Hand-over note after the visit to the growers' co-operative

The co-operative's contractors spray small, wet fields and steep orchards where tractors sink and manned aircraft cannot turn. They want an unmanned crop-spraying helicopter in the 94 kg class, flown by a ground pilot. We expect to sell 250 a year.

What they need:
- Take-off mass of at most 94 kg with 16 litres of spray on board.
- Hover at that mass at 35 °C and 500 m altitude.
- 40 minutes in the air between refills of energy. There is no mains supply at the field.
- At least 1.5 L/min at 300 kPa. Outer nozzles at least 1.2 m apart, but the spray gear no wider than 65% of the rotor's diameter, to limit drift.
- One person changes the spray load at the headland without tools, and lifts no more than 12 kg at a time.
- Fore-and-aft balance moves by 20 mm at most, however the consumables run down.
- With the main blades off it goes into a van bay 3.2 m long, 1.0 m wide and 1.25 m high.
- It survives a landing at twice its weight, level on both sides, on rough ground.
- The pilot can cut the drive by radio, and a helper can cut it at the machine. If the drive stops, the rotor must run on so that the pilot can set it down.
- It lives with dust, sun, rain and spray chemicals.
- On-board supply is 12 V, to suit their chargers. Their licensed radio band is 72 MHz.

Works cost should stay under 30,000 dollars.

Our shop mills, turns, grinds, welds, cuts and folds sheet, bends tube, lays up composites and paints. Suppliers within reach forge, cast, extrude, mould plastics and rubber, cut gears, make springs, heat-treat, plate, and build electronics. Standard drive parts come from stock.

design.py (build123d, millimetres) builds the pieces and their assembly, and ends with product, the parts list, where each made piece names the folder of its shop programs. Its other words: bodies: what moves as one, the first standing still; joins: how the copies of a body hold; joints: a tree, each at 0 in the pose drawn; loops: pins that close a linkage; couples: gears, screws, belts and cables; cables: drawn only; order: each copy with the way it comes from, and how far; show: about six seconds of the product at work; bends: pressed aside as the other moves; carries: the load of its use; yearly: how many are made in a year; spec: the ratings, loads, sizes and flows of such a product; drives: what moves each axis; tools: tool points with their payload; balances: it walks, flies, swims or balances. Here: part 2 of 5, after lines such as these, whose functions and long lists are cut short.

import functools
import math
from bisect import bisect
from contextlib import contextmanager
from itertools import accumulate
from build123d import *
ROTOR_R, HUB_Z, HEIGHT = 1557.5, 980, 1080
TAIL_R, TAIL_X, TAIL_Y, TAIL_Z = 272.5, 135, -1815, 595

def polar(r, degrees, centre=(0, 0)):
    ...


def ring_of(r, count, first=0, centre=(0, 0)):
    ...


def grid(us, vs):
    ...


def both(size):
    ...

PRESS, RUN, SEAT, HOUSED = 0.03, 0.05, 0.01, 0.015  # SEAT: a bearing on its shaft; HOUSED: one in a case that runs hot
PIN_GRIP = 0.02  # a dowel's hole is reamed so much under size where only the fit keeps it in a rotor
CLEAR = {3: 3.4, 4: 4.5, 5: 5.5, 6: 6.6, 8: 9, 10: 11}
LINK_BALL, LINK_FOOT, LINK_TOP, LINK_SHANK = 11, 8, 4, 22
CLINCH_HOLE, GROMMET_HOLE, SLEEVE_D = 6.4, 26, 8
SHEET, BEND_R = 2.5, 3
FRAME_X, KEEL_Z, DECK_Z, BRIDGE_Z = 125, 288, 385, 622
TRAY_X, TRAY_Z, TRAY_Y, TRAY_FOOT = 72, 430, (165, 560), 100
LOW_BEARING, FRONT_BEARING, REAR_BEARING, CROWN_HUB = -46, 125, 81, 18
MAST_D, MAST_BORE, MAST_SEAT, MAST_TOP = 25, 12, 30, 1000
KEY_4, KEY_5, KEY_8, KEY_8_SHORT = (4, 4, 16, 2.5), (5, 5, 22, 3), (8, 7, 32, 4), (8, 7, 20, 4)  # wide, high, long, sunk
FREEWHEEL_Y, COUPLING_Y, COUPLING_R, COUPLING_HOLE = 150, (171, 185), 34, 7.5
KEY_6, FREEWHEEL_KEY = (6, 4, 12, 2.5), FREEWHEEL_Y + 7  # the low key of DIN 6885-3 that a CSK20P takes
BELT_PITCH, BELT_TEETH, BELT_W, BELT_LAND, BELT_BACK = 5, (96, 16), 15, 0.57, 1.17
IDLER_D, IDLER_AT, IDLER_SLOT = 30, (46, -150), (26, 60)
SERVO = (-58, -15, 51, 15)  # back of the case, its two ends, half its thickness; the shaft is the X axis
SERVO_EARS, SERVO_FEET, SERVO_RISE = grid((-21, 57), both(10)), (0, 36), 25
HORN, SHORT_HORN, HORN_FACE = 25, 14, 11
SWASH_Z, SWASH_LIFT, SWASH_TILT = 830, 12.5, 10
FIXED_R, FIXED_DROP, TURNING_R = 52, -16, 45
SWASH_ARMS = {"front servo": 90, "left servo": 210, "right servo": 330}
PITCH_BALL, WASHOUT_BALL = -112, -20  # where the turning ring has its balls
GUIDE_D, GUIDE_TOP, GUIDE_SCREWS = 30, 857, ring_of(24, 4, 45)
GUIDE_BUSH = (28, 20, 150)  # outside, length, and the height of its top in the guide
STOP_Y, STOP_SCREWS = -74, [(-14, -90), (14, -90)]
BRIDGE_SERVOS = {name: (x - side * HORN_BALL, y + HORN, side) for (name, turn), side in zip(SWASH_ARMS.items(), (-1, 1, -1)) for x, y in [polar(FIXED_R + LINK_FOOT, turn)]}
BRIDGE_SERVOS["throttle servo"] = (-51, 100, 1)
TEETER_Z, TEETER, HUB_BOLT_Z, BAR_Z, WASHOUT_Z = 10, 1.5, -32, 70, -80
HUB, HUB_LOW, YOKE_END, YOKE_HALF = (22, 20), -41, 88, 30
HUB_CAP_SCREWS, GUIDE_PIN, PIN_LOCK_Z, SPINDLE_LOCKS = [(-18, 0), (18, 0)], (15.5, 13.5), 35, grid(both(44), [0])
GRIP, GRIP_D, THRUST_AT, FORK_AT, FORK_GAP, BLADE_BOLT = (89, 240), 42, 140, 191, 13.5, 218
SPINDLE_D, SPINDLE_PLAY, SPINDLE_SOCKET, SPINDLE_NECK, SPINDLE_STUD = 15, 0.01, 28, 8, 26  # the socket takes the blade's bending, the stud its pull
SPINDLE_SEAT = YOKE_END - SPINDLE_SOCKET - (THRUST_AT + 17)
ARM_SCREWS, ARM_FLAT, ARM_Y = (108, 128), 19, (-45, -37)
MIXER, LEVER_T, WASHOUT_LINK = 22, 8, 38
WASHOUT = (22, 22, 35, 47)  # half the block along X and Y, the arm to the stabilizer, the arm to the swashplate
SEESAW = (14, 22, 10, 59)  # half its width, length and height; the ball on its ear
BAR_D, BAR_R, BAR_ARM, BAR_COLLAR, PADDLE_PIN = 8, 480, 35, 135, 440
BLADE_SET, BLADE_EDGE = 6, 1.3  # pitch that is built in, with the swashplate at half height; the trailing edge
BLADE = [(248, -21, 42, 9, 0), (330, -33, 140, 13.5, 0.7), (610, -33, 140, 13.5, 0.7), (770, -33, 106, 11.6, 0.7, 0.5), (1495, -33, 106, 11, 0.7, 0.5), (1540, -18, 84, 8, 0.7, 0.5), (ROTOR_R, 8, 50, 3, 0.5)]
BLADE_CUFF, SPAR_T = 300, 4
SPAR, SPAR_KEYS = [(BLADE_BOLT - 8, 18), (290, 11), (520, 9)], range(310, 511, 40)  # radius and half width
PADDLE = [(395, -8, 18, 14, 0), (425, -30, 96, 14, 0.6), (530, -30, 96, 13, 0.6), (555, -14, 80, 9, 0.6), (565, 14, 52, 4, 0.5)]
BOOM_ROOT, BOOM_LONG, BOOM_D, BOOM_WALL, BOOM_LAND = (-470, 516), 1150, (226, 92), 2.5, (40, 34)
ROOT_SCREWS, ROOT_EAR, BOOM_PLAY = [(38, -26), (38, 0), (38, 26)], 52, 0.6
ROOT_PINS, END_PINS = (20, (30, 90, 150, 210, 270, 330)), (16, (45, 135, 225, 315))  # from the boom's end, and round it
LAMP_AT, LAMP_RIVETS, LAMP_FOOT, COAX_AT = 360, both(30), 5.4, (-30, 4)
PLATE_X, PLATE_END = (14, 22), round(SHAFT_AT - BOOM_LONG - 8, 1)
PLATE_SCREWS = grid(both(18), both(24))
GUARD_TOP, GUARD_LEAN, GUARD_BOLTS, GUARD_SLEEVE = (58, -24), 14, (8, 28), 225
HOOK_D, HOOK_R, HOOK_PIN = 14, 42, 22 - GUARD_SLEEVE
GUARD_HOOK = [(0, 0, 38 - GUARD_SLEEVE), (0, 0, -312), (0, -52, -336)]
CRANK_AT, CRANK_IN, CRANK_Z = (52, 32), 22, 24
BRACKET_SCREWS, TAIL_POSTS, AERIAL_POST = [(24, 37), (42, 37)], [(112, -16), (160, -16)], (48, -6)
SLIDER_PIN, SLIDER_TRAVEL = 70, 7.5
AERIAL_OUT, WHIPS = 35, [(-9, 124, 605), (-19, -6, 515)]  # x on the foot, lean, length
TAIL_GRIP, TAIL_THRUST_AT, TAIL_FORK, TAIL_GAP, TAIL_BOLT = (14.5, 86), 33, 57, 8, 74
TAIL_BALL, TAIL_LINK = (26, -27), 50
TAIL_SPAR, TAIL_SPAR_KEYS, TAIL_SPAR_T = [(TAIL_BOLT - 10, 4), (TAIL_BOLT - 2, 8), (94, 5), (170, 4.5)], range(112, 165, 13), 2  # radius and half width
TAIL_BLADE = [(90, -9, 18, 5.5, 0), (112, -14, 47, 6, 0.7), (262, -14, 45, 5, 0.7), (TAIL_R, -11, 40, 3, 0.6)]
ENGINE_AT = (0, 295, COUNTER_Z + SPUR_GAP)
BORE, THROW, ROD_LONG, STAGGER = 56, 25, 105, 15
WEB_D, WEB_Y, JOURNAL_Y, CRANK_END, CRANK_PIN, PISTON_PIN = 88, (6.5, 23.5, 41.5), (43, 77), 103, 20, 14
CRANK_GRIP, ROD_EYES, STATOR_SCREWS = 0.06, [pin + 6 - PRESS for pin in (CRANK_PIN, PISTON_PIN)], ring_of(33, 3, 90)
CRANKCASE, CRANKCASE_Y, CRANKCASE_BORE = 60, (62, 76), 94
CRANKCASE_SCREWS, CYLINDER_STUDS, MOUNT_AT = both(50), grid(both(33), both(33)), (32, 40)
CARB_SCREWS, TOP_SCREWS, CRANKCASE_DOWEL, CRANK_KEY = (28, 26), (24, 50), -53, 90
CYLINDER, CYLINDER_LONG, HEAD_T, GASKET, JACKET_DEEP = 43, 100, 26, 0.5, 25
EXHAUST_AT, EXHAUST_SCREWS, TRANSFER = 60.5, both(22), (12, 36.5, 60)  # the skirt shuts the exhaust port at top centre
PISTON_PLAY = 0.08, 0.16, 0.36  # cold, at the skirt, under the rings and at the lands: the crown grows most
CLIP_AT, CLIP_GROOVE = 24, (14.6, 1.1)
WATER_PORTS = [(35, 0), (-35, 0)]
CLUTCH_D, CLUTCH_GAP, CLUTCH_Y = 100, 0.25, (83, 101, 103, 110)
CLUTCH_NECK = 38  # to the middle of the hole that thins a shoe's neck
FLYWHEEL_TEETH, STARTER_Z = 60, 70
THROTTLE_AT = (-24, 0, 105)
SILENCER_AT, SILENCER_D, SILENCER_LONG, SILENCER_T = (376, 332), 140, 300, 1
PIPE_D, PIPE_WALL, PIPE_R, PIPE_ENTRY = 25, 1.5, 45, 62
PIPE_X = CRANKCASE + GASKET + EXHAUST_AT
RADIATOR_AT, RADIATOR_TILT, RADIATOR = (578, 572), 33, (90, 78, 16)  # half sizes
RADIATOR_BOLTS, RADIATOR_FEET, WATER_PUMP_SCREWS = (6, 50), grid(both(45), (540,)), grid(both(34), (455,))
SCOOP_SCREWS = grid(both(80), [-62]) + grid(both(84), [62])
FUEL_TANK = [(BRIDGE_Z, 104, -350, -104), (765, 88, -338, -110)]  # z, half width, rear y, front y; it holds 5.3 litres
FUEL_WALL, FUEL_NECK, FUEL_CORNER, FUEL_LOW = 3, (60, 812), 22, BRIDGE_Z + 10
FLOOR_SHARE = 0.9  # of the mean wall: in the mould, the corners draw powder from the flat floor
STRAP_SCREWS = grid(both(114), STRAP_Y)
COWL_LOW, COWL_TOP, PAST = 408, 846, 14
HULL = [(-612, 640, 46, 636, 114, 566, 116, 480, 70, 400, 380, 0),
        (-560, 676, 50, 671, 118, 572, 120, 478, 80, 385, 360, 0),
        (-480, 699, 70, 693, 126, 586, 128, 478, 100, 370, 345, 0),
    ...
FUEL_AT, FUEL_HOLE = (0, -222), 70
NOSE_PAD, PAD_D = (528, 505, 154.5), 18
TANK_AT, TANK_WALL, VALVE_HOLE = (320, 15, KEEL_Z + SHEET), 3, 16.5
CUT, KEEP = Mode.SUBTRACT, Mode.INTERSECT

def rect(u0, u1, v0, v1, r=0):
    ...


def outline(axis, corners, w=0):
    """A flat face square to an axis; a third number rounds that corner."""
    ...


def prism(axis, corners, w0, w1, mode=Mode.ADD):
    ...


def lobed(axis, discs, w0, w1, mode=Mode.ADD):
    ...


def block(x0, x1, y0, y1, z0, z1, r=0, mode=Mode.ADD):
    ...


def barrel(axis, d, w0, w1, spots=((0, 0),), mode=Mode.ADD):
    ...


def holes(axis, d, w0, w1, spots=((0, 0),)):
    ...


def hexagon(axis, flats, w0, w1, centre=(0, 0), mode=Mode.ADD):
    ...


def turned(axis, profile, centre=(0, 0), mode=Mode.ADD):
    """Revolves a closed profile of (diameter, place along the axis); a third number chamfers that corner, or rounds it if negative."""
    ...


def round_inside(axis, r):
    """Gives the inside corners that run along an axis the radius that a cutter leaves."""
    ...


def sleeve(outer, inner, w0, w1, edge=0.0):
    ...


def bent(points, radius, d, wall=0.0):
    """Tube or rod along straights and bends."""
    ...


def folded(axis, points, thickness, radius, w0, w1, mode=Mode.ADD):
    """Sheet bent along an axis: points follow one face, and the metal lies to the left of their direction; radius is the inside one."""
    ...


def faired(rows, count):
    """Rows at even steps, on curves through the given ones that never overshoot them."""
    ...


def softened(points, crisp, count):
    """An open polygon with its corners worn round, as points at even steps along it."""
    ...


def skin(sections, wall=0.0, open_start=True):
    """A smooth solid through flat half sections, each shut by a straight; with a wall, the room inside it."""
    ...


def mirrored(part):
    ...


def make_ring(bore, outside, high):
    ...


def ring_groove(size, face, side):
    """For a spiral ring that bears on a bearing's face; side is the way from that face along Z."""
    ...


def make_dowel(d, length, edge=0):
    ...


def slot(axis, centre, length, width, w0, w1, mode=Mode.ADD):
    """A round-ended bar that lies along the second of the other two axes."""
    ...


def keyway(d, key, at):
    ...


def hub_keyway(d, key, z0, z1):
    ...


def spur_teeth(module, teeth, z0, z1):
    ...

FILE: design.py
def make_mast_spacer():
    return make_ring(MAST_D + 0.2, 32, CROWN_HUB - LOW_BEARING - 12)


def make_mast_nut():
    with BuildPart() as nut:
        turned("z", [(20, 0), (32, 0), (32, 6, 1), (20, 6)])
        with PolarLocations(16, 4):
            Box(4, 4, 14, mode=CUT)
    return nut.part


def make_drain_plug():
    with BuildPart() as plug:
        turned("z", [(0, -9), (36, -9, 1), (36, 0), (44, 0), (44, 5, 1), (0, 5)])
        hexagon("z", 19, -4, 5, mode=CUT)
    return plug.part


def make_breather():
    with BuildPart() as plug:
        turned("z", [(4, -6), (10, -6, 0.6), (10, 0), (15, 0), (15, 14, 2), (0, 14), (0, 10), (4, 10)])
        holes("x", 2, 0, 8, [(0, 8)])
    return plug.part


def make_freewheel():
    with BuildPart() as freewheel:
        turned("z", sleeve(47, 20, 0, 14))
        hub_keyway(20, KEY_6, 0, 14)
    return freewheel.part


def make_coupling_hub():
    """Steel, so that it keeps its grip on the freewheel's outer ring when warm."""
    with BuildPart() as hub:
        turned("z", [(47 - PRESS, FREEWHEEL_Y, 0.5), (58, FREEWHEEL_Y, 0.5), (58, COUPLING_Y[0] - 8), (86, COUPLING_Y[0] - 8, 0.5), (86, COUPLING_Y[0], 0.5), (40, COUPLING_Y[0]), (40, FREEWHEEL_Y + 14), (47 - PRESS, FREEWHEEL_Y + 14)])
        holes("z", 8, COUPLING_Y[0] - 8, COUPLING_Y[0], ring_of(COUPLING_R, 3))
    return hub.part


def make_coupling_disc():
    with BuildPart() as disc:
        turned("z", sleeve(92, 30, 0, 12))
        holes("z", COUPLING_HOLE, 0, 12, ring_of(COUPLING_R, 6))
    return disc.part


def pulley_teeth(teeth, bore):
    """HTD 5M, for a belt of 15, between two flanges."""
    r, half = teeth * BELT_PITCH / (2 * math.pi) - BELT_LAND, BELT_W / 2 + 1
    turned("z", sleeve(2 * r, bore, -half, half))
    holes("z", 3.1, -half, half, ring_of(r - 0.6, teeth))
    for z in (-half - 1.5, half):
        turned("z", sleeve(2 * r + 6, bore, z, z + 1.5))


def make_mast_pulley():
    with BuildPart() as pulley:
        pulley_teeth(BELT_TEETH[0], 136)
        barrel("z", 137, -3, 3)
        barrel("z", 48, -34, 10)
        holes("z", 30, -3, 3, ring_of(46, 6))
        holes("z", MAST_SEAT, -34, 10)
        hub_keyway(MAST_SEAT, KEY_8_SHORT, -34, 10)
        holes("y", 6, 0, 25, [(0, -26)])
    return pulley.part


def make_tail_pulley():
    with BuildPart() as pulley:
        pulley_teeth(BELT_TEETH[1], 12)
        turned("z", sleeve(16, 12, *both(PLATE_X[0])))
        hub_keyway(12, KEY_4, *both(PLATE_X[0]))
    return pulley.part


def make_belt():
    """It leaves the mast's pulley level, passes between the idlers and twists a quarter turn; its teeth are left off."""
    big, small = (n * BELT_PITCH / (2 * math.pi) for n in BELT_TEETH)
    idler, low, high = IDLER_D / 2 + BELT_BACK, -BELT_W / 2, BELT_W / 2
    lean = math.degrees(math.atan2(IDLER_AT[1], IDLER_AT[0]) + math.acos((big + idler) / math.hypot(*IDLER_AT)))
    edges, ends = [], []
    for h in (-BELT_LAND, BELT_BACK):
        right = [polar(big + h, lean), *(polar(idler - h, 180 + lean * f, IDLER_AT) for f in (1, 0.5, 0))]
        edges.append(Edge.make_three_point_arc((*right[0], low), (0, big + h, low), (-right[0][0], right[0][1], low)))
        for s in (1, -1):
            p = [(s * x, y, low) for x, y in right]
            edges += [Edge.make_line(*p[:2]), Edge.make_three_point_arc(*p[1:])]
            ends.append(p[-1])
    with BuildPart() as belt:
        extrude(Face(Wire(edges + [Edge.make_line(ends[k], ends[k + 2]) for k in (0, 1)])), BELT_W, dir=(0, 0, 1))
        for s in (1, -1):
            sections = []
            for f in (k / 8 for k in range(9)):
                centre = Vector(s * (IDLER_AT[0] - idler) * (1 - f), IDLER_AT[1] + (TAIL_Y - IDLER_AT[1]) * f, s * small * f)
                out, wide = (Vector(s * math.cos(t), 0, s * math.sin(t)) for t in (f * math.pi / 2, (f + 1) * math.pi / 2))
                sections.append(Wire.make_polygon([centre + out * h + wide * w for h, w in ((-BELT_LAND, low), (BELT_BACK, low), (BELT_BACK, high), (-BELT_LAND, high))]))
            add(Solid.make_loft(sections))
        revolve(outline("y", rect(low, high, small - BELT_LAND, small + BELT_BACK), TAIL_Y), Axis((0, TAIL_Y, 0), (1, 0, 0)), 180)
    return belt.part


def make_idler_axle():
    """z = 0 is the middle of the belt."""
    under = BRIDGE_Z - SHEET - TAIL_Z
    with BuildPart() as axle:
        turned("z", [(0, -13), (16, -13), (16, -10.2), (10, -10.2), (10, 10.2), (18, 10.2), (18, under), (0, under)])
        holes("z", 6, under - 16, under)
    return axle.part


def make_idler_roller():
    with BuildPart() as roller:
        turned("z", sleeve(IDLER_D, 10.05, -10, 10, 0.5))
    return roller.part


# ---------------------------------------------------------------- servos and swashplate
def servo_feet(name):
    x, y, side = BRIDGE_SERVOS[name]
    return [(x - 20 * side, y + along) for along in SERVO_FEET]


def make_servo_case():
    back, y0, y1, half = SERVO
    with BuildPart() as case:
        prism("x", rect(y0, y1, -half, half, 3), back, 0)
        prism("x", rect(y0 - 11, y1 + 11, -half + 1, half - 1, 3), -14, -10)
        holes("x", CLEAR[4], -14, -10, SERVO_EARS)
        holes("x", 8.05, -8, 0)
        barrel("x", 8, back - 4, back, [(y1 - 12, 0)])  # the lead's grommet
    return case.part


def make_servo_horn(length):
    with BuildPart() as horn:
        barrel("x", 8, -7.9, 3)
        lobed("x", [(0, 0, 7), (-length, 0, 5.5)], 3, HORN_FACE)
        barrel("x", 14, 0.1, 3)
        holes("x", 4, 3, HORN_FACE, [(-length, 0)])
    return horn.part


def make_servo_mount():
    _, y0, y1, half = SERVO
    with BuildPart() as mount:
        prism("x", rect(y0 - 12, y1 + 12, -SERVO_RISE, half), -26, -14)
        prism("x", rect(y0 - 0.4, y1 + 0.4, -half - 0.4, half + 10, 3.2), -26, -14, CUT)
        holes("x", 4, -26, -14, SERVO_EARS)
        holes("z", 5, -SERVO_RISE, 0, grid([-20], SERVO_FEET))
    return mount.part


def make_swash_guide():
    """The swashplate slides on it; a bush keeps it true to the mast, which bends under the rotor's side force."""
    with BuildPart() as guide:
        turned("z", [(26.5, 0), (60, 0), (60, 5, 0.5), (36, 5, -1), (36, 14), (GUIDE_D + 3, 18), (GUIDE_D + 3, SWASH_Z - BRIDGE_Z - 45), (GUIDE_D - RUN, SWASH_Z - BRIDGE_Z - 42), (GUIDE_D - RUN, GUIDE_TOP - BRIDGE_Z, 0.5), (26.5, GUIDE_TOP - BRIDGE_Z)])
        holes("z", GUIDE_BUSH[0], 0, GUIDE_BUSH[2])
        holes("z", CLEAR[5], 0, 5, GUIDE_SCREWS)
    return guide.part


def make_pivot_ball():
    with BuildPart() as ball:
        Sphere(19.5)
        block(*both(20), *both(20), *both(11), mode=KEEP)
        holes("z", GUIDE_D, *both(11))
    return ball.part


def make_pivot_race():
    with BuildPart() as race:
        barrel("z", 44, *both(5))
        Sphere(19.53, mode=CUT)
    return race.part


def make_fixed_ring():
    with BuildPart() as ring:
        prism("z", [(*polar(math.hypot(FIXED_R, 8), turn + s * math.degrees(math.atan2(8, FIXED_R))), 2) for turn in SWASH_ARMS.values() for s in (-1, 1)], FIXED_DROP - 6, FIXED_DROP + 6)
        barrel("z", 66, FIXED_DROP - 6, FIXED_DROP + 6)
        block(-7, 7, -48, 0, FIXED_DROP - 6, FIXED_DROP + 6, 2)
        round_inside("z", 6)
        turned("z", [(0, FIXED_DROP), (54, FIXED_DROP), (54, -3.5), (50 + SEAT, -3.5), (50 + SEAT, 6.5, 0.4), (0, 6.5)])
        ring_groove(50, 3.5, 1)
        holes("z", 44.04, -5, 6.5)
        holes("z", 42, FIXED_DROP - 6, 0)
        for turn in SWASH_ARMS.values():
            radial_hole(4, FIXED_R, 14, turn, FIXED_DROP)
        radial_hole(5, 48, 14, 270, FIXED_DROP)
    return ring.part


def radial_hole(d, r, depth, turn, z):
    add(Solid.make_cylinder(d / 2, depth + 1, Plane((*polar(r - depth, turn), z), z_dir=(*polar(1, turn), 0))), mode=CUT)


def make_turning_ring():
    turns = [turn + half for turn in (PITCH_BALL, WASHOUT_BALL) for half in (0, 180)]
    with BuildPart() as ring:
        turned("z", [(65 - HOUSED, -6, 0.4), (2 * TURNING_R + 2, -6), (2 * TURNING_R + 2, 6), (61, 6), (61, 3.5), (65 - HOUSED, 3.5)])
        ring_groove(65, -3.5, -1)
        for turn in turns:
            prism("z", [polar(math.hypot(r, t), turn + math.degrees(math.atan2(t, r))) for r, t in ((TURNING_R, -12), (50, -12), (50, 12), (TURNING_R, 12))], -6, 6, CUT)
            radial_hole(4, TURNING_R, 10.5, turn, 0)
    return ring.part


def make_swash_stop():
    """The bush on the fixed ring's pin runs in its slot."""
    top = SWASH_Z + FIXED_DROP + 32 - BRIDGE_Z
    with BuildPart() as stop:
        folded("x", [(STOP_Y - 26, 0), (STOP_Y, 0), (STOP_Y, top)], SHEET, BEND_R, -22, 22)
        for side in (1, -1):
            prism("y", [(side * 23, 40), (side * 23, top + 1), (side * 12, top + 1), (side * 12, top - 70)], STOP_Y - 5, STOP_Y + 5, CUT)
        slot("y", (0, top - 24), 76, 8.2, STOP_Y - 5, STOP_Y + 5, CUT)
        holes("z", CLEAR[5], 0, SHEET, STOP_SCREWS)
    return stop.part


def make_stop_bush():
    with BuildPart() as bush:
        turned("z", [(5.1, -5), (13, -5), (13, -3), (8, -3), (8, 3), (13, 3), (13, 5, 0.3), (5.1, 5)])
    return bush.part


# ---------------------------------------------------------------- rotor head
def make_hub():
    x, y = HUB
    top = HEIGHT - HUB_Z - 8
    with BuildPart() as hub:
        prism("x", [(-y, HUB_LOW), (y, HUB_LOW), (y, 26), (11, 44, 12), (11, top), (-11, top), (-11, 44, 12), (-y, 26)], -x, x)
        prism("y", rect(*both(SEESAW[0] + 0.3), BAR_Z - 22, top + 10, 4.5), *both(y), CUT)
        holes("z", MAST_D, HUB_LOW, MAST_TOP - HUB_Z)
        holes("x", 8.1, *both(x), [(0, HUB_BOLT_Z)])
        holes("y", 10, *both(y), [(0, TEETER_Z)])
        holes("x", 5 - PIN_GRIP, *both(x), [(0, BAR_Z)])
        holes("z", 6, 0, PIN_LOCK_Z)  # a set screw keeps the teeter pin in
        holes("z", 7, PIN_LOCK_Z, top)
        holes("z", 4, top - 14, top, HUB_CAP_SCREWS)
        holes("z", 4 - PIN_GRIP, HUB_LOW, HUB_LOW + 16, [GUIDE_PIN])
    return hub.part


def make_hub_cap():
    """Ties the hub's two cheeks together."""
    with BuildPart() as cap:
        turned("z", [(0, 0), (58, 0, 0.5), (58, 3), (44, 5), (30, 5), (24, 8), (0, 8)])
        holes("z", CLEAR[4], 0, 8, HUB_CAP_SCREWS)
        holes("z", 8, 3.5, 8, HUB_CAP_SCREWS)
    return cap.part


def make_yoke():
    with BuildPart() as yoke:
        prism("z", [(s * x, t * y, r) for s, t, run in ((1, -1, 1), (1, 1, -1), (-1, 1, 1), (-1, -1, -1)) for x, y, r in ((38, YOKE_HALF, 30), (YOKE_END, 17, 0))[::run]], -17, 22)
        prism("y", [(-YOKE_END, -17), (YOKE_END, -17), (YOKE_END, 17), (25, 22), (-25, 22), (-YOKE_END, 17)], *both(YOKE_HALF), KEEP)
        block(*both(HUB[0] + 10), *both(HUB[1] + 0.15), -17, 22, 5.5, CUT)
        holes("y", 12, *both(YOKE_HALF), [(0, TEETER_Z)])
        for side in (1, -1):
            holes("x", SPINDLE_D, side * (YOKE_END - SPINDLE_SOCKET), side * YOKE_END)
        holes("x", 12, *both(YOKE_END))
        holes("z", 5, -17, 0, SPINDLE_LOCKS)
    return yoke.part


def make_rubber_pad():
    with BuildPart() as rubber:
        prism("x", rect(-14, 14, -16, 0, 3), 0, 10)
    return rubber.part


def make_spindle():
    """z = 0 is the underside of its head."""
    seat, d = SPINDLE_SEAT, SPINDLE_D - SPINDLE_PLAY
    neck, tip = seat - SPINDLE_NECK, seat - SPINDLE_STUD
    with BuildPart() as spindle:
        turned("z", [(0, tip), (12, tip, 1.2), (12, neck), (9.4, neck, -1.2), (9.4, seat, -1.2), (d, seat, 0.4), (d, 0), (21, 0), (21, 10, 0.5), (0, 10)])
        for side in (1, -1):
            block(side * 8.5, side * 12, -12, 12, 2, 10, mode=CUT)
    return spindle.part


def grip_blank():
    (root, tip), seat = GRIP, 28 - SEAT
    with BuildPart() as blank:
        turned("x", [(seat, root, 0.3), (GRIP_D, root, 1), (GRIP_D, 165), (52, 183), (52, tip), (seat, tip), (seat, THRUST_AT), (20, THRUST_AT), (20, root + 7), (seat, root + 7)])
    return blank.part


def make_grip():
    root, tip = GRIP
    with BuildPart() as grip:
        add(grip_blank())
        prism("y", rect(FORK_AT, tip + 10, *both(FORK_GAP / 2), 6.5), *both(30), CUT)
        prism("z", [(root - 10, -27), (tip, -27, 22), (tip, 27, 22), (root - 10, 27)], *both(21), KEEP)
        block(root, ARM_SCREWS[1] + 12, -30, -ARM_FLAT, *both(25), mode=CUT)
        holes("y", 5, -ARM_FLAT, 0, grid(ARM_SCREWS, [0]))
        holes("z", 10.1, *both(25), [(BLADE_BOLT, 0)])
    return grip.part


def arm_frame():
    """The pitch arm rises from the grip's flat to the teeter axis."""
    middle = sum(ARM_SCREWS) / 2
    return Plane((0, 0, TEETER_Z), (middle, 0, -TEETER_Z), (TEETER_Z, 0, middle)).location


def make_pitch_arm():
    outer, inner = ARM_Y
    near, far = ARM_SCREWS[0] - 9, ARM_SCREWS[1] + 10
    with BuildPart() as arm:
        prism("z", [(-8, outer, 2), (52, outer, 20), (near - 2, -ARM_FLAT - 8, 12), (far, -ARM_FLAT - 8, 2), (far, -ARM_FLAT), (near, -ARM_FLAT), (near - 5, -ARM_FLAT - 3, 7), (near - 14, -ARM_FLAT - 4, 7), (50, inner, 12), (-8, inner)], -7.5, 7.5)
        holes("y", CLEAR[5], -40, 0, [(p.X, p.Z) for x in ARM_SCREWS for p in [(arm_frame().inverse() * Pos(x, 0, 0)).position]])
        holes("y", 5, outer, inner)
    return arm.part


def make_mixing_lever():
    """Adds the stabilizer's tilt to the swashplate's."""
    with BuildPart() as lever:
        lobed("z", [(-MIXER, 0, 5.5), (0, 0, 7.5)], 0, LEVER_T)
        lobed("z", [(MIXER, 0, 5.5), (0, 0, 7.5)], 0, LEVER_T)
        holes("z", 6, 0, LEVER_T)
        holes("z", 4, 0, LEVER_T, grid(both(MIXER), [0]))
    return lever.part


def make_washout_block():
    x, y = WASHOUT[:2]
    with BuildPart() as slider:
        block(-x, x, -y, y, -13, 13, 6)
        holes("z", MAST_D, -13, 13)
        holes("z", 4.1, -13, 13, [GUIDE_PIN])
        holes("y", 5, -y, y)
    return slider.part


def make_washout_arm():
    _, _, short, long = WASHOUT
    with BuildPart() as arm:
        lobed("z", [(-long, 0, 6), (0, 0, 8.5)], 0, LEVER_T)
        lobed("z", [(short, 0, 5.5), (0, 0, 8.5)], 0, LEVER_T)
        holes("z", 6, 0, LEVER_T)
        holes("z", 5, 0, LEVER_T, [(-long, 0)])
        holes("z", 4, 0, LEVER_T, [(short, 0)])
    return arm.part


def make_washout_link():
    """It hangs on the arm's pin, and has a ball socket on a stud at its lower end."""
    with BuildPart() as link:
        prism("z", [(-7, -7, 6.9), (14, -7, 20), (WASHOUT_LINK, -5), (WASHOUT_LINK, 5), (14, 7, 20), (-7, 7, 6.9)], *both(LEVER_T / 2))
        holes("z", 6, *both(LEVER_T))
        holes("x", 4, WASHOUT_LINK - 16, WASHOUT_LINK)
    return link.part


def make_seesaw():
    x, y, z, ear = SEESAW
    with BuildPart() as seesaw:
        block(-x, x, -y, y, -z, z)
        for s in (1, -1):
            prism("x", [(0, -z), (-s * y, -z), (-s * (ear + 6), -6, 5), (-s * (ear + 6), 6, 5), (-s * y, z), (0, z)], *sorted((s * (x - 6), s * x)))
            holes("y", 16 - SEAT, s * (y - 5), s * y)
            holes("x", 4, s * (x - 6), s * x, [(-s * ear, 0)])
        holes("y", 12, -y, y)
        holes("x", 5.05, -x, x)
    return seesaw.part


def make_bar():
    with BuildPart() as bar:
        turned("z", [(0, -BAR_R), (BAR_D, -BAR_R), (BAR_D, BAR_R), (0, BAR_R)])
        holes("y", 3, *both(BAR_D), grid([0], both(PADDLE_PIN)))
    return bar.part


def make_bar_arm():
    """Turns the paddles; its boss bears on the seesaw's bearing."""
    with BuildPart() as arm:
        lobed("z", [(0, 0, 7.5), (BAR_ARM, 0, 5.5)], 0.5, LEVER_T + 0.5)
        block(-5, 5, 0, 11, 0.5, LEVER_T + 0.5, 2)
        round_inside("z", 2.5)
        barrel("z", 11, 0, 1)
        holes("z", BAR_D, 0, 9)
        holes("z", 4, 0, 9, [(BAR_ARM, 0)])
        holes("y", 4, 0, 11, [(0, 4.5)])
    return arm.part


def make_bar_weight():
    with BuildPart() as weight:
        turned("z", sleeve(20, BAR_D, -7, 7, 2))
        holes("y", 4, 0, 10)
    return weight.part


def aerofoil(rows):
    """Lofts along X; the leading edge looks to -Y."""
    wires = []
    for x, lead, chord, thick, forward, *camber in rows:
        turns = [k * math.pi / 12 for k in range(13)]
        rise = [math.sin(t) * (1 + forward * math.cos(t)) for t in turns]
        aft = [(1 - math.cos(t)) / 2 for t in turns]
        sides = [[Vector(x, lead + chord * f, s * (h * (1 + s * sum(camber)) * (thick - 0.35 * BLADE_EDGE) / max(rise) + f * BLADE_EDGE) / 2) for f, h in zip(aft, rise)] for s in (1, -1)]
        wires.append(Wire([*(Edge.make_spline(side, parameters=list(range(13))) for side in sides), Edge.make_line(sides[0][-1], sides[1][-1])]))
    add(Solid.make_loft(wires, ruled=True))


def blade(rows, bolt, cuff, width, thick, hole):
    with BuildPart() as root:
        block(bolt - width / 2, cuff, *both(width / 2), *both(thick / 2), width / 2)
        fillet(root.edges().filter_by(lambda e: abs(e.center().Z) > thick / 4), 0.48 * thick)
    with BuildPart() as whole:
        add(root.part.rotate(Axis.X, BLADE_SET))
        aerofoil(rows)
        if hole:
            add(Solid.make_cylinder(hole / 2, 2 * thick, Plane((bolt, 0, -thick))).rotate(Axis.X, BLADE_SET), mode=CUT)
    return whole.part


def make_blade_spar():
    """It lies in the blade's root and carries its pull of 12 kN to the bolt; the holes key it in."""
    with BuildPart() as spar:
        for (a, first), (b, second) in zip(SPAR, SPAR[1:]):
            lobed("z", [(a, 0, first), (b, 0, second)], *both(SPAR_T / 2))
        holes("z", 8, *both(SPAR_T), grid(SPAR_KEYS, [0]))
        holes("z", 10.1, *both(SPAR_T), [(BLADE_BOLT, 0)])
    return spar.part

def make_main_blade(hole=10.1):
    with BuildPart() as whole:
        add(blade(BLADE, BLADE_BOLT, BLADE_CUFF, 50, FORK_GAP, hole))
        add(make_blade_spar().rotate(Axis.X, BLADE_SET), mode=CUT)
    return whole.part


def make_paddle(drilled=True):
    with BuildPart() as paddle:
        aerofoil(PADDLE)
        if drilled:
            holes("x", BAR_D + 0.2, PADDLE[0][0], BAR_R + 1)
            holes("z", 3, -10, 10, [(PADDLE_PIN, 0)])
    return paddle.part


# ---------------------------------------------------------------- boom and tail
def boom_body(wall=0, past=0):
    (root, end), (a, b) = (d - 2 * wall for d in BOOM_D), BOOM_LAND
    with BuildPart() as body:
        turned("z", [(0, -past), (root, -past), (root, a), (end, BOOM_LONG - b), (end, BOOM_LONG + past), (0, BOOM_LONG + past)])
    return body.part


def lamp_seat():
    taper = (BOOM_D[0] - BOOM_D[1]) / 2 / (BOOM_LONG - sum(BOOM_LAND))
    return Plane((0, taper * (LAMP_AT - BOOM_LAND[0]) - BOOM_D[0] / 2, LAMP_AT), (1, 0, 0), (0, -1, taper)).location


def make_boom():
    with BuildPart() as boom:
        add(boom_body())
        add(boom_body(BOOM_WALL), mode=CUT)
        for turn in ROOT_PINS[1]:
            radial_hole(CLEAR[6], BOOM_D[0] / 2, 6, turn, ROOT_PINS[0])
        for turn in END_PINS[1]:
            radial_hole(CLEAR[5], BOOM_D[1] / 2, 6, turn, BOOM_LONG - END_PINS[0])
        add([lamp_seat() * Solid.make_cylinder(4.1 / 2, 8, Plane((0, y, -6))) for y in (0, *LAMP_RIVETS)], mode=CUT)
    return boom.part


def boom_root_casting(stock=0):
    seat, ear = BOOM_D[0] - 2 * BOOM_WALL - BOOM_PLAY, FRAME_X - 0.15
    with BuildPart() as ring:
        turned("z", [(seat - 16, -14), (BOOM_D[0], -14), (BOOM_D[0], stock), (seat + 2 * stock, stock), (seat + 2 * stock, 34), (seat - 16, 34)])
        for side in (1, -1):
            prism("y", [(side * x, z) for x, z in ((101, -4), (106, -4), (ear, -28), (ear, -ROOT_EAR), (110, -ROOT_EAR), (101, -22))], *both(36))
    return ring.part


def make_boom_root():
    with BuildPart() as ring:
        add(boom_root_casting())
        for turn in ROOT_PINS[1]:
            radial_hole(6, BOOM_D[0] / 2, 14, turn, ROOT_PINS[0])
        holes("x", 6, *both(FRAME_X), [(up, -ahead) for ahead, up in ROOT_SCREWS])
    return ring.part


def make_boom_end():
    """z = 0 is the boom's end face."""
    seat = BOOM_D[1] - 2 * BOOM_WALL - BOOM_PLAY
    with BuildPart() as end:
        turned("z", [(seat - 10, -28), (seat, -28, 1), (seat, 0), (BOOM_D[1], 0), (BOOM_D[1], 8, 1), (0, 8), (0, 0), (seat - 10, 0)])
        block(-13, 13, -12, 33, 0, 8, 6, CUT)  # the belt passes here
        holes("z", 15, 0, 8, [(30, 4)])  # and the pitch rod here
        holes("z", 6, 0, 8, [COAX_AT])
        holes("z", CLEAR[4], 0, 8, PLATE_SCREWS)
        for turn in END_PINS[1]:
            radial_hole(5, seat / 2, 7, turn, -END_PINS[0])
    return end.part


def guard_point(down, aft=0):
    return polar(aft, 180 - GUARD_LEAN, polar(down, 270 - GUARD_LEAN, GUARD_TOP))


def make_tail_plate():
    """The right one; the bearing goes in from the inside."""
    inner, outer = PLATE_X
    with BuildPart() as plate:
        prism("x", [(PLATE_END, -31), (PLATE_END, 31), (70, 22, 20), (52, 44, 6), (14, 44, 8), (-28, 12, 16), (-28, -22, 12), (26, -30, 12), (42, -60, 6), (62, -60, 6), (86, -24, 20)], inner, outer)
        prism("x", rect(62, PLATE_END - 24, -6, 14, 8), inner, outer, CUT)
        holes("x", 24 - SEAT, inner, inner + 6)
        holes("x", 20, inner, outer)
        holes("x", CLEAR[5], inner, outer, [guard_point(down) for down in GUARD_BOLTS])
        holes("x", CLEAR[4], inner, outer, BRACKET_SCREWS)
        holes("x", 5, inner, outer, TAIL_POSTS + [AERIAL_POST])
        holes("y", 4, PLATE_END - 16, PLATE_END, PLATE_SCREWS[2:])
    return plate.part


def make_tail_plate_left():
    return mirrored(make_tail_plate())


def make_tail_shaft():
    with BuildPart() as shaft:
        turned("z", [(0, -19.5), (12 + SEAT, -19.5, 0.4), (12 + SEAT, PLATE_X[0] + 6), (15, PLATE_X[0] + 6), (15, 26, 0.5), (12 - 0.03, 26), (12 - 0.03, TAIL_X + 13, 0.5), (0, TAIL_X + 13)])
        keyway(12, KEY_4, 0)
        holes("z", 5, -20, -4)
        holes("y", 3 - PIN_GRIP, -6, 6, [(0, SLIDER_PIN)])
        holes("y", 4, -6, 6, [(0, TAIL_X)])
    return shaft.part


def make_tail_hub():
    reach = TAIL_THRUST_AT + 9.8
    half = [(8, reach, 0.3), (8, TAIL_GRIP[0]), (11, TAIL_GRIP[0]), (11, 13), (24, 11)]
    with BuildPart() as hub:
        turned("x", [(0, reach), *half, *[(d, -x, *edge) for d, x, *edge in half[::-1]], (0, -reach)])
        holes("z", 12, -13, 13)
        holes("y", 4 - PIN_GRIP, -13, 13)
        for side in (1, -1):
            holes("x", 5, side * (reach - 15), side * reach)
    return hub.part


def make_tail_grip():
    (root, tip), seat = TAIL_GRIP, 16 - SEAT
    x, y = TAIL_BALL
    with BuildPart() as grip:
        turned("x", [(seat, root), (22, root, 0.5), (22, x + 5.5), (26, x + 5.5), (26, tip), (seat, tip), (seat, TAIL_THRUST_AT), (10.5, TAIL_THRUST_AT), (10.5, root + 5), (seat, root + 5)])
        prism("x", [(y + LINK_FOOT, -4), (-6.5, -8.5), (-6.5, 8.5), (y + LINK_FOOT, 4)], x - 5.5, x + 5.5)
        prism("y", rect(TAIL_FORK, tip + 10, *both(TAIL_GAP / 2), 3.3), *both(15), CUT)
        for side in (1, -1):
            prism("y", rect(TAIL_FORK + 6, tip + 10, *sorted((side * 10.5, side * 20)), 3.3), *both(15), CUT)
        holes("y", 4, y, 0, [(x, 0)])
        holes("z", 5.1, *both(15), [(TAIL_BOLT, 0)])
    return grip.part


def make_tail_spar():
    """It lies in the tail blade's root and carries its pull of 2.5 kN to the bolt; the holes key it in, and the mould holds it by its heel."""
    with BuildPart() as spar:
        for (a, first), (b, second) in zip(TAIL_SPAR, TAIL_SPAR[1:]):
            lobed("z", [(a, 0, first), (b, 0, second)], *both(TAIL_SPAR_T / 2))
        holes("z", 4, *both(TAIL_SPAR_T), grid(TAIL_SPAR_KEYS, [0]))
        holes("z", 5.1, *both(TAIL_SPAR_T), [(TAIL_BOLT, 0)])
    return spar.part


def tail_blade_body(hole=0):
    return blade(TAIL_BLADE, TAIL_BOLT, 98, 24, TAIL_GAP, hole)


def make_tail_blade(hole=5.1):
    with BuildPart() as whole:
        add(tail_blade_body(hole))
        add(make_tail_spar().rotate(Axis.X, BLADE_SET), mode=CUT)
    return whole.part


def make_slider():
    """Z is the tail shaft's X; a pin through the shaft drives it and ends its travel."""
    fork = TAIL_X - TAIL_LINK
    with BuildPart() as slider:
        turned("z", [(12.02, CRANK_AT[0] - 5), (17 + SEAT, CRANK_AT[0] - 5, 0.4), (17 + SEAT, CRANK_AT[0] + 2.5), (20, CRANK_AT[0] + 2.5), (20, fork - 4), (17 + PRESS, fork - 4), (17 + PRESS, fork + 4, 0.4), (12.02, fork + 4)])
        ring_groove(17, CRANK_AT[0] - 2.5, -1)
        slot("y", (0, SLIDER_PIN), 2 * SLIDER_TRAVEL + 3.1, 3.1, -11, 11, CUT)
    return slider.part


def make_pitch_fork():
    x, y = TAIL_BALL
    face = y + LINK_FOOT
    half = [(0, -13, 12), (x - 8, -9, 4), (x - 6, face), (x + 6, face), (x + 6, -4, 6), (12, 7, 12)]
    with BuildPart() as fork:
        prism("z", half + [(-u, -v, *r) for u, v, *r in half], -4, 4)
        holes("z", 17, -4, 4)
        for s in (1, -1):
            holes("y", 4, s * face, s * (face + 12), [(s * x, 0)])
    return fork.part


def make_slider_ring():
    with BuildPart() as ring:
        lobed("z", [(0, 0, 17), (0, CRANK_Z - 8, 6)], -4.5, 4.5)
        block(-9, 9, CRANK_Z + LINK_TOP - LINK_FOOT, CRANK_Z, -4.5, 4.5, mode=CUT)
        holes("z", 23.5, -4.5, 4.5)
        holes("z", 26 - SEAT, -4.5, 2.5)
        ring_groove(26, -2.5, -1)
        holes("y", 4, 0, CRANK_Z)
    return ring.part


def make_bellcrank():
    with BuildPart() as crank:
        lobed("z", [(0, -CRANK_AT[1], 10.5), (0, 0, 7)], 0, LEVER_T)
        lobed("z", [(-CRANK_IN, 0, 5.5), (0, 0, 7)], 0, LEVER_T)
        round_inside("z", 4.5)
        holes("z", 6, 0, LEVER_T)
        holes("z", 4, 0, LEVER_T, [(-CRANK_IN, 0)])
        holes("z", 15.04, 2, LEVER_T, [(0, -CRANK_AT[1])])
        holes("z", 13, 0, 2, [(0, -CRANK_AT[1])])
    return crank.part


def make_crank_bracket():
    x, y = CRANK_AT
    low = CRANK_Z + LEVER_T + 0.1
    with BuildPart() as bracket:
        prism("z", [(PLATE_X[1], y - 14), (36, y - 14), (x + 7, y - 6, 6), (x + 7, y + 6, 6), (36, y + 16), (PLATE_X[1], y + 16)], low, low + 10)
        holes("z", 5, low, low + 10, [CRANK_AT])
        holes("x", 4, PLATE_X[1], PLATE_X[1] + 14, BRACKET_SCREWS)
    return bracket.part


def make_guard_sleeve():
    """z = 0 is its top, between the tail plates."""
    with BuildPart() as guard:
        turned("z", [(0, 0), (32, 0, 1), (32, -38), (26, -46), (20, 14 - GUARD_SLEEVE), (27, 10 - GUARD_SLEEVE), (27, 4 - GUARD_SLEEVE), (18, -GUARD_SLEEVE), (HOOK_D - 0.1, -GUARD_SLEEVE), (HOOK_D - 0.1, 40 - GUARD_SLEEVE), (0, 40 - GUARD_SLEEVE)])
        for side in (1, -1):
            block(*sorted((side * PLATE_X[0], side * 17)), -17, 17, -46, 0, mode=CUT)
        holes("x", 5, -17, 17, [(0, -down) for down in GUARD_BOLTS])
        holes("x", 3, -17, 17, [(0, HOOK_PIN)])
    return guard.part


def make_guard_hook():
    with BuildPart() as hook:
        bent(GUARD_HOOK, HOOK_R, HOOK_D, 2)
        holes("x", 3, *both(HOOK_D), [(0, HOOK_PIN)])
    return hook.part


def whip(length):
    with BuildPart() as rod:
        turned("z", [(0, 9), (16, 9, 1), (16, 60), (8, 76), (6, 76), (4.5, length - 26), (13, length - 24), (13, length, 3), (0, length)])
    return rod.part


def make_aerial():
    """Two whips on one foot, whose eye is the X axis; x = 0 lies on its post."""
    with BuildPart() as aerial:
        turned("x", sleeve(28, CLEAR[5], -28, 0, 2))
        add([Pos(x, 0, 0) * Rot(-lean, 0, 0) * whip(length) for x, lean, length in WHIPS])
    return aerial.part


def make_pitch_rod(length):
    """It buckles at 175 N, three times what pushes it; its bore is left off."""
    with BuildPart() as rod:
        turned("z", [(0, 0), (4, 0, 0.4), (4, -12), (10, -12, 1), (10, 12 - length, 1), (4, 12 - length), (4, -length, 0.4), (0, -length)])
    return rod.part


# ---------------------------------------------------------------- engine
def crankcase_casting(stock=0):
    body, nose = CRANKCASE_Y
    with BuildPart() as case:
        prism("y", rect(*both(CRANKCASE + stock), *both(CRANKCASE + stock), 4), -stock, body - 6 + stock)
        barrel("y", 76, 0, body)
        barrel("y", 52 + 2 * stock, 0, nose + stock)
        turned("y", [(0, -5), (CRANKCASE_BORE, -5), (CRANKCASE_BORE, JOURNAL_Y[0], -1), (0, JOURNAL_Y[0])], mode=CUT)
        holes("y", 34, 0, nose + 5)
    return case.part


def make_crankcase():
    """One half; the other is the same piece turned round."""
    top, nose = CRANKCASE, CRANKCASE_Y[1]
    with BuildPart() as case:
        add(crankcase_casting())
        holes("y", 52 - HOUSED, JOURNAL_Y[0], JOURNAL_Y[0] + 15)
        holes("y", 40, 0, nose)
        prism("y", rect(-top - 10, -20, -37, 37, 6), 0, 28, CUT)  # the rod, and the mixture on its way to the transfer passages
        prism("y", rect(-16, 16, 30, top + 10), 0, 16, CUT)  # inlet
        holes("y", CLEAR[6], 0, 56, grid(CRANKCASE_SCREWS[1:], CRANKCASE_SCREWS))
        holes("y", 6, 0, 22, grid(CRANKCASE_SCREWS[:1], CRANKCASE_SCREWS))
        holes("y", 5, 0, 8, [(0, CRANKCASE_DOWEL)])
        holes("y", 4, CRANKCASE_Y[0] - 12, CRANKCASE_Y[0], STATOR_SCREWS)
        for side in (1, -1):
            holes("x", 8, side * (top - 20), side * top, [(y - side * STAGGER, z) for y, z in CYLINDER_STUDS if y > 0])
        holes("z", 8, -top, 19 - top, grid(both(MOUNT_AT[0]), MOUNT_AT[1:]))
        holes("z", 5, top - 14, top, [(s * x, y) for x, y in (CARB_SCREWS, TOP_SCREWS) for s in (1, -1)])
    return case.part


def make_crank_end():
    """Z runs outward along the crankshaft."""
    with BuildPart() as end:
        turned("z", [(0, WEB_Y[1]), (WEB_D, WEB_Y[1], 0.5), (WEB_D, WEB_Y[2], 0.5), (29, WEB_Y[2]), (29, JOURNAL_Y[0]), (25 + SEAT, JOURNAL_Y[0]), (25 + SEAT, JOURNAL_Y[1], 1), (16 - 0.02, JOURNAL_Y[1]), (16 - 0.02, CRANK_END, 0.5), (0, CRANK_END)])
        holes("z", CRANK_PIN - CRANK_GRIP, WEB_Y[1], WEB_Y[2], [(-THROW, 0)])
        holes("z", 16, WEB_Y[1], WEB_Y[2], [polar(30, 180 + s * 58) for s in (1, -1)])  # balance
        keyway(16, KEY_5, CRANK_KEY)
        holes("z", 6, CRANK_END - 22, CRANK_END)
    return end.part


def make_crank_pin():
    return make_dowel(CRANK_PIN, WEB_Y[0] + WEB_Y[2], 0.6)


def make_piston_pin():
    with BuildPart() as pin:
        turned("z", sleeve(PISTON_PIN + SEAT, 8, 0, 2 * CLIP_AT - 0.4, 0.6))
    return pin.part


def make_centre_web():
    with BuildPart() as web:
        turned("z", [(0, -WEB_Y[0]), (WEB_D, -WEB_Y[0], 0.5), (WEB_D, WEB_Y[0], 0.5), (0, WEB_Y[0])])
        holes("z", CRANK_PIN - CRANK_GRIP, *both(WEB_Y[0]), grid(both(THROW), [0]))
    return web.part


def make_con_rod():
    with BuildPart() as rod:
        prism("z", [(0, -10), (ROD_LONG, -7), (ROD_LONG, 7), (0, 10)], -4, 4)
        for half in (4, 8):
            barrel("z", 36, -half, half)
            barrel("z", 28, -half, half, [(ROD_LONG, 0)])
            if half == 4:
                round_inside("z", 8)
        holes("z", ROD_EYES[0], -8, 8)
        holes("z", ROD_EYES[1], -8, 8, [(ROD_LONG, 0)])
    return rod.part


def make_piston():
    """The origin is on its pin; Z points to the crown."""
    (d, belt, land), groove = (BORE - play for play in PISTON_PLAY), BORE - 5
    with BuildPart() as piston:
        turned("z", [(48, -20), (d, -20, 0.5), (d, 0), (belt, 18), (groove, 18), (groove, 19.6), (land, 19.6), (land, 23), (groove, 23), (groove, 24.6), (land, 24.6), (land, 30), (0, 30), (0, -13), (48, -13)])
        block(*both(22), *both(8.5), -20, 22, 6.5, CUT)
        holes("y", PISTON_PIN, *both(BORE))
        for side in (1, -1):
            holes("y", CLIP_GROOVE[0], side * CLIP_AT, side * (CLIP_AT + CLIP_GROOVE[1]))
    return piston.part


def make_pin_clip():
    with BuildPart() as clip:
        turned("z", sleeve(CLIP_GROOVE[0], CLIP_GROOVE[0] - 3.8, 0, 1))
        block(0, PISTON_PIN, -2, 2, 0, 1, mode=CUT)
    return clip.part


def make_piston_ring():
    """The peg that keeps its gap off the ports is left off."""
    with BuildPart() as ring:
        turned("z", sleeve(BORE - 0.02, BORE - 4.6, 0, 1.5))
        block(0, BORE, -0.15, 0.15, 0, 2, mode=CUT)
    return ring.part


def make_cylinder():
    """z = 0 is its foot; the exhaust port looks along X."""
    with BuildPart() as cylinder:
        block(*both(CYLINDER), *both(CYLINDER), 0, CYLINDER_LONG, 9)
        holes("z", BORE, 0, CYLINDER_LONG)
        turned("z", sleeve(77, 63, CYLINDER_LONG - JACKET_DEEP, CYLINDER_LONG), mode=CUT)  # water jacket
        block(*both(TRANSFER[0]), *both(TRANSFER[1]), 0, TRANSFER[2], 6.5, CUT)  # transfer passages
        holes("z", CLEAR[8], 0, CYLINDER_LONG, CYLINDER_STUDS)
        holes("x", PIPE_D - 2 * PIPE_WALL, 0, CYLINDER, [(0, EXHAUST_AT)])
        holes("x", 6, CYLINDER - 15, CYLINDER, grid(EXHAUST_SCREWS, [EXHAUST_AT]))
    return cylinder.part


def make_cylinder_gasket(head):
    with BuildPart() as gasket:
        block(*both(CYLINDER), *both(CYLINDER), 0, GASKET, 9)
        holes("z", BORE + 0.6, 0, GASKET)
        holes("z", CLEAR[8], 0, GASKET, CYLINDER_STUDS)
        if head:
            holes("z", 7, 0, GASKET, WATER_PORTS)
        else:
            block(*both(TRANSFER[0]), *both(TRANSFER[1]), 0, GASKET, 6.5, CUT)
    return gasket.part


def make_cylinder_head():
    with BuildPart() as head:
        block(*both(CYLINDER), *both(CYLINDER), 0, HEAD_T, 9)
        holes("z", 40, 0, 8)
        holes("z", 14, 0, HEAD_T)  # spark plug M14 x 1.25
        holes("z", 10, 0, HEAD_T, WATER_PORTS)
        holes("z", CLEAR[8], 0, HEAD_T, CYLINDER_STUDS)
        holes("z", 15, HEAD_T - 10, HEAD_T, CYLINDER_STUDS)
    return head.part


def make_spark_plug():
    with BuildPart() as plug:
        turned("z", [(0, -18), (14, -18, 1), (14, 0), (19, 0), (19, 8), (13, 8), (13, 22), (21, 22, 2), (21, 62, 4), (0, 62)])
        hexagon("z", 20.8, 8, 15)
    return plug.part


def make_hose_nipple():
    """A banjo on its hollow bolt; the barb points along Y."""
    with BuildPart() as nipple:
        turned("z", [(0, -9), (10, -9, 0.5), (10, 0), (15, 0, 1.5), (15, 14, 1.5), (0, 14)])
        turned("y", [(0, 0), (8, 0), (8, 13), (9, 13), (7.5, 18), (0, 18)], (0, 7))
        hexagon("z", 12, 14, 18)
        holes("z", 6.5, -9, 11)
        holes("y", 6, 0, 18, [(0, 7)])
    return nipple.part


def make_clutch():
    """Two leading shoes on sprung necks: clear at idle, they meet the lining at 3000 rpm and carry 80 N m at 6300. Z runs aft from the middle of the engine."""
    y0, y1, y2, y3 = CLUTCH_Y
    with BuildPart() as clutch:
        turned("z", [(16, JOURNAL_Y[1]), (30, JOURNAL_Y[1]), (30, y0), (CLUTCH_D - 2 * CLUTCH_GAP, y0), (CLUTCH_D - 2 * CLUTCH_GAP, y1), (28, y1), (28, y2), (25 + SEAT, y2), (25 + SEAT, y3 - 0.2, 0.4), (16, y3 - 0.2)])
        for turn in (0, 180):
            arc = lambda r, a, b: Edge.make_three_point_arc(*((*polar(r, turn + t), y0) for t in (a, (a + b) / 2, b)))
            extrude(Face(Wire([arc(30, 20, 160), Edge.make_line((*polar(30, turn + 160), y0), (*polar(38, turn + 160), y0)), arc(38, 160, 20), Edge.make_line((*polar(38, turn + 20), y0), (*polar(30, turn + 20), y0))])), y1 - y0, dir=(0, 0, 1), mode=CUT)
            holes("z", 8.2, y0, y1, [polar(34, turn + 20)])
            holes("z", 11, y0, y1, [polar(CLUTCH_NECK, turn + 20), polar(34, turn + 160)])
            prism("z", [polar(math.hypot(r, t), turn + 160 + math.degrees(math.atan2(t, r))) for r, t in ((34, -4), (55, -4), (55, 4), (34, 4))], y0, y1, CUT)
        hub_keyway(16, KEY_5, JOURNAL_Y[1], y3)
    return clutch.part


def make_clutch_drum():
    y0, y1, y2, y3 = CLUTCH_Y
    with BuildPart() as drum:
        turned("z", [(CLUTCH_D + 4, y0), (CLUTCH_D + 9, y0, 0.5), (CLUTCH_D + 9, y3, 1), (37 - SEAT, y3, 0.3), (37 - SEAT, y2), (CLUTCH_D + 4, y2)])
        holes("z", 8, y2, y3, ring_of(COUPLING_R, 3))
    return drum.part


def make_clutch_lining():
    return make_ring(CLUTCH_D, CLUTCH_D + 3.9, CLUTCH_Y[2] - CLUTCH_Y[0])


def make_flywheel():
    with BuildPart() as wheel:
        spur_teeth(2, FLYWHEEL_TEETH, JOURNAL_Y[1], 86)
        turned("z", sleeve(108, 101, 63, JOURNAL_Y[1]))
        turned("z", sleeve(30, 16, JOURNAL_Y[1], CRANK_END + 1))
        holes("z", 16, 60, CRANK_END + 1)
        hub_keyway(16, KEY_5, 60, CRANK_END + 1)
    return wheel.part


def make_stator():
    with BuildPart() as stator:
        turned("z", sleeve(74, 52.2, 0, 12))
        with BuildSketch():
            with PolarLocations(37.5, 12):
                Rectangle(16, 12)
        extrude(amount=12)
        holes("z", CLEAR[4], 0, 12, STATOR_SCREWS)
        holes("z", 8, 8, 12, STATOR_SCREWS)
    return stator.part


def make_starter():
    """In the engine's frame; its pinion slides aft into the flywheel's teeth."""
    top = CRANKCASE
    with BuildPart() as starter:
        turned("y", [(0, 88), (23, 88), (23, 98), (10, 98), (10, 104), (44, 104), (56, 112), (56, 196, 4), (0, 196)], (0, STARTER_Z))
        block(-32, 32, 102, 112, top + 4, top + 18)
        for x in both(TOP_SCREWS[0]):
            block(x - 8, x + 8, 40, 104, top + 4, top + 14)
            block(x - 8, x + 8, 40, 56, top, top + 4)
        holes("z", CLEAR[5], top, top + 20, grid(both(TOP_SCREWS[0]), TOP_SCREWS[1:]))
    return starter.part


def make_carburettor():
    """With its reed block and air cleaner, in the engine's frame."""
    top = CRANKCASE
    with BuildPart() as body:
        block(-35, 35, -33, 33, top, top + 8, 6)
        turned("z", [(0, top), (42, top), (42, top + 24), (36, top + 24), (36, top + 86), (44, top + 92), (44, top + 122, 6), (0, top + 122)])
        block(-13, 20, -20, 20, top + 28, top + 66, 4)
        block(-20, 20, -70, 60, top + 90, top + 124, 12)
        block(-21, -13, -20, 20, top + 28, top + 84, mode=CUT)
        holes("z", 28, top, top + 86)
        holes("z", CLEAR[5], top, top + 8, grid(both(CARB_SCREWS[0]), both(CARB_SCREWS[1])))
        holes("x", 8.05, -14, 19, [THROTTLE_AT[1:]])
    return body.part


def make_throttle_lever():
    with BuildPart() as lever:
        barrel("x", 8, 0, 42)
        lobed("x", [(0, 0, 7), (0, HORN, 5.5)], 0, 8)
        holes("x", 4, 0, 8, [(0, HORN)])
    return lever.part


def make_engine_mount():
    with BuildPart() as mount:
        turned("z", [(8, 0), (30, 0), (30, 30), (8, 30), (8, 42, 0.8), (0, 42), (0, 10), (8, 10)])
    return mount.part


def pipe_points(side):
    """From the exhaust port forward, and down into the silencer."""
    port = ENGINE_AT[1] - side * STAGGER + CYLINDER + GASKET
    entry = polar(SILENCER_D / 2 - 6, PIPE_ENTRY, SILENCER_AT)
    return [(side * PIPE_X, port, ENGINE_AT[2]), (side * PIPE_X, entry[0] + (ENGINE_AT[2] - entry[1]) / math.tan(math.radians(PIPE_ENTRY)), ENGINE_AT[2]), (side * PIPE_X, *entry)]


def make_exhaust_pipe(side):
    with BuildPart() as pipe:
        bent(pipe_points(side), PIPE_R, PIPE_D, PIPE_WALL)
    return pipe.part


def make_exhaust_flange(thick=5, bore=PIPE_D + 0.2):
    with BuildPart() as flange:
        for screw in EXHAUST_SCREWS:
            lobed("z", [(0, screw, 8), (0, 0, 19)], 0, thick)
        holes("z", bore, 0, thick)
        holes("z", CLEAR[6], 0, thick, grid([0], EXHAUST_SCREWS))
    return flange.part


def make_exhaust_gasket():
    return make_exhaust_flange(GASKET, PIPE_D - 2 * PIPE_WALL)


def make_silencer_shell():
    """Its axis is X; the pipes enter along Z."""
    with BuildPart() as shell:
        turned("x", sleeve(SILENCER_D, SILENCER_D - 2 * SILENCER_T, *both(SILENCER_LONG / 2)))
        holes("z", PIPE_D + 0.3, 0, SILENCER_D, grid(both(PIPE_X), [0]))
        holes("z", PIPE_D + 0.3, -SILENCER_D, 0)
    return shell.part


def silencer_end_profile(wall):
    d = SILENCER_D - 2 * wall
    return [(0, wall), (d - 50, wall, wall - 60), (d, 10 + 0.7 * wall, wall - 12), (d, 26), (0, 26)]


def make_silencer_end():
    with BuildPart() as end:
        turned("z", silencer_end_profile(0))
        turned("z", silencer_end_profile(SILENCER_T), mode=CUT)
    return end.part


def make_tail_pipe():
    return make_ring(PIPE_D - 2 * PIPE_WALL, PIPE_D, 80)


def make_radiator():
    x, y, z = RADIATOR
    with BuildPart() as radiator:
        block(-x + 20, x - 20, -y, y, 2 - z, z - 2)
        with Locations(*[(0, v, s * (z - 2)) for v in range(-70, 71, 10) for s in (1, -1)]):
            Box(2 * x - 42, 7, 8, mode=CUT)
        for side in (1, -1):
            block(*sorted((side * (x - 20), side * x)), -y, y, -z, z, 4)
            holes("x", 5, side * (x - 12), side * x, grid(RADIATOR_BOLTS, [0]))
        barrel("y", 9, -y - 16, -y, [(10 - x, 0)])
        barrel("z", 9, -z - 16, -z, [(x - 10, y - 12)])
        turned("y", [(0, -y), (16, -y), (16, -y - 10), (30, -y - 10), (30, -y - 20, 2), (0, -y - 20)], (x - 12, 0))  # filler and pressure cap
        holes("z", 4, z - 10, z, SCOOP_SCREWS)
    return radiator.part


def radiator_point(along, up=0):
    return polar(up, 90 - RADIATOR_TILT, polar(along, -RADIATOR_TILT, RADIATOR_AT))


def make_radiator_bracket():
    half = RADIATOR[0] + SHEET
    with BuildPart() as bracket:
        folded("y", [(-half, 590), (-half, TRAY_Z), (half, TRAY_Z), (half, 590)], SHEET, BEND_R, 505, 640)
        prism("x", [(505, TRAY_Z), (560, TRAY_Z), (560, 460, 20), (638, 545, 8), (580, 583, 10), (505, 520, 10)], *both(half), KEEP)
        holes("x", CLEAR[5], *both(half), [radiator_point(along) for along in RADIATOR_BOLTS])
        holes("x", CLINCH_HOLE, *both(half), [NOSE_PAD[:2]])
        holes("z", CLEAR[5], TRAY_Z, TRAY_Z + SHEET, RADIATOR_FEET)
    return bracket.part


def make_water_pump():
    with BuildPart() as pump:
        block(-42, 42, -10, 10, 0, 4, 4)
        turned("y", [(0, -32), (44, -32, 3), (44, 16), (54, 16), (54, 38, 4), (12, 38), (12, 46), (0, 46)], (0, 29))
        block(-12, 12, -10, 10, 0, 10)
        barrel("x", 9, 0, 44, [(27, 42)])
        holes("z", CLEAR[5], 0, 4, grid(both(34), [0]))
    return pump.part


def fuel_tank_body(wall=0, past=0):
    with BuildPart() as body:
        rims = [outline("z", rect(1.03 * wall - half, half - 1.03 * wall, rear + wall, front - wall, FUEL_CORNER + 8 - wall), z + way * wall).outer_wire() for (z, half, rear, front), way in zip(FUEL_TANK, (1, -1))]
        add(Solid.make_loft(rims, ruled=True))
        split(bisect_by=Plane.XY.offset(FUEL_LOW + FLOOR_SHARE * wall))
        fillet(faces().sort_by(Axis.Z)[-1].edges(), FUEL_CORNER - wall)
        fillet(faces().sort_by(Axis.Z)[0].edges(), 19 - wall)
        barrel("z", FUEL_NECK[0] - 2 * wall, FUEL_TANK[1][0] - 10, FUEL_NECK[1] + past, [FUEL_AT])
        fillet(edges().filter_by(GeomType.CIRCLE).filter_by(lambda e: abs(e.radius - FUEL_NECK[0] / 2 + wall) < 0.01 and e.center().Z < FUEL_NECK[1] - 10), 4 + wall)
    return body.part


def make_fuel_tank():
    with BuildPart() as tank:
        add(fuel_tank_body())
        add(fuel_tank_body(FUEL_WALL), mode=CUT)
        holes("z", VALVE_HOLE, FUEL_LOW, FUEL_LOW + 5, [FUEL_AT])  # under the neck, through which a socket reaches the valve's nut
    return tank.part


def grip_ribs(inner, outer, z0, z1, count):
    rib = Solid.extrude_taper(outline("z", rect(inner, outer, -1.5, 1.5), z0), (0, 0, z1 - z0), 1)
    add([rib.rotate(Axis.Z, 360 * k / count) for k in range(count)])


def make_fuel_cap(stock=0):
    """z = 0 is the mouth of the neck; stock is what the mould leaves in the bore for the thread."""
    neck = FUEL_NECK[0]
    with BuildPart() as cap:
        turned("z", [(neck - 0.85 * stock, -18), (neck + 6, -18), (neck + 5, 3, -2), (56, 3), (52, 22, -4), (0, 22), (0, 19), (46.6, 19, -1), (50.6, 0), (neck - stock, 0)])
        grip_ribs(neck / 2 + 1.5, 40, -18, 2, 12)
        holes("z", 2, 0, 22, [(10, 0)])  # vent
    return cap.part


def make_tank_strap():
    (z0, half0, *_), (z1, half1, *_) = FUEL_TANK
    with BuildPart() as strap:
        folded("y", [(-122, z0), (-half0, z0), (-half1, z1), (half1, z1), (half0, z0), (122, z0)], 1.5, [2, FUEL_CORNER, FUEL_CORNER, 2], -9, 9)
        holes("z", CLEAR[5], z0, z0 + 2, grid(both(STRAP_SCREWS[0][0]), [0]))
    return strap.part


# ---------------------------------------------------------------- covers
@functools.cache
def hull(wall):
    sections = []
    for y, crown, *sides, keel, sweep_back in faired(HULL, 44):
        corners = [(-PAST, crown + 1), *zip(sides[::2], sides[1::2]), (-PAST, keel - 1)]
        sections.append(softened([Vector(x, y - sweep_back * x, z) for x, z in corners], 0.2, 29))
    return skin(sections, wall)
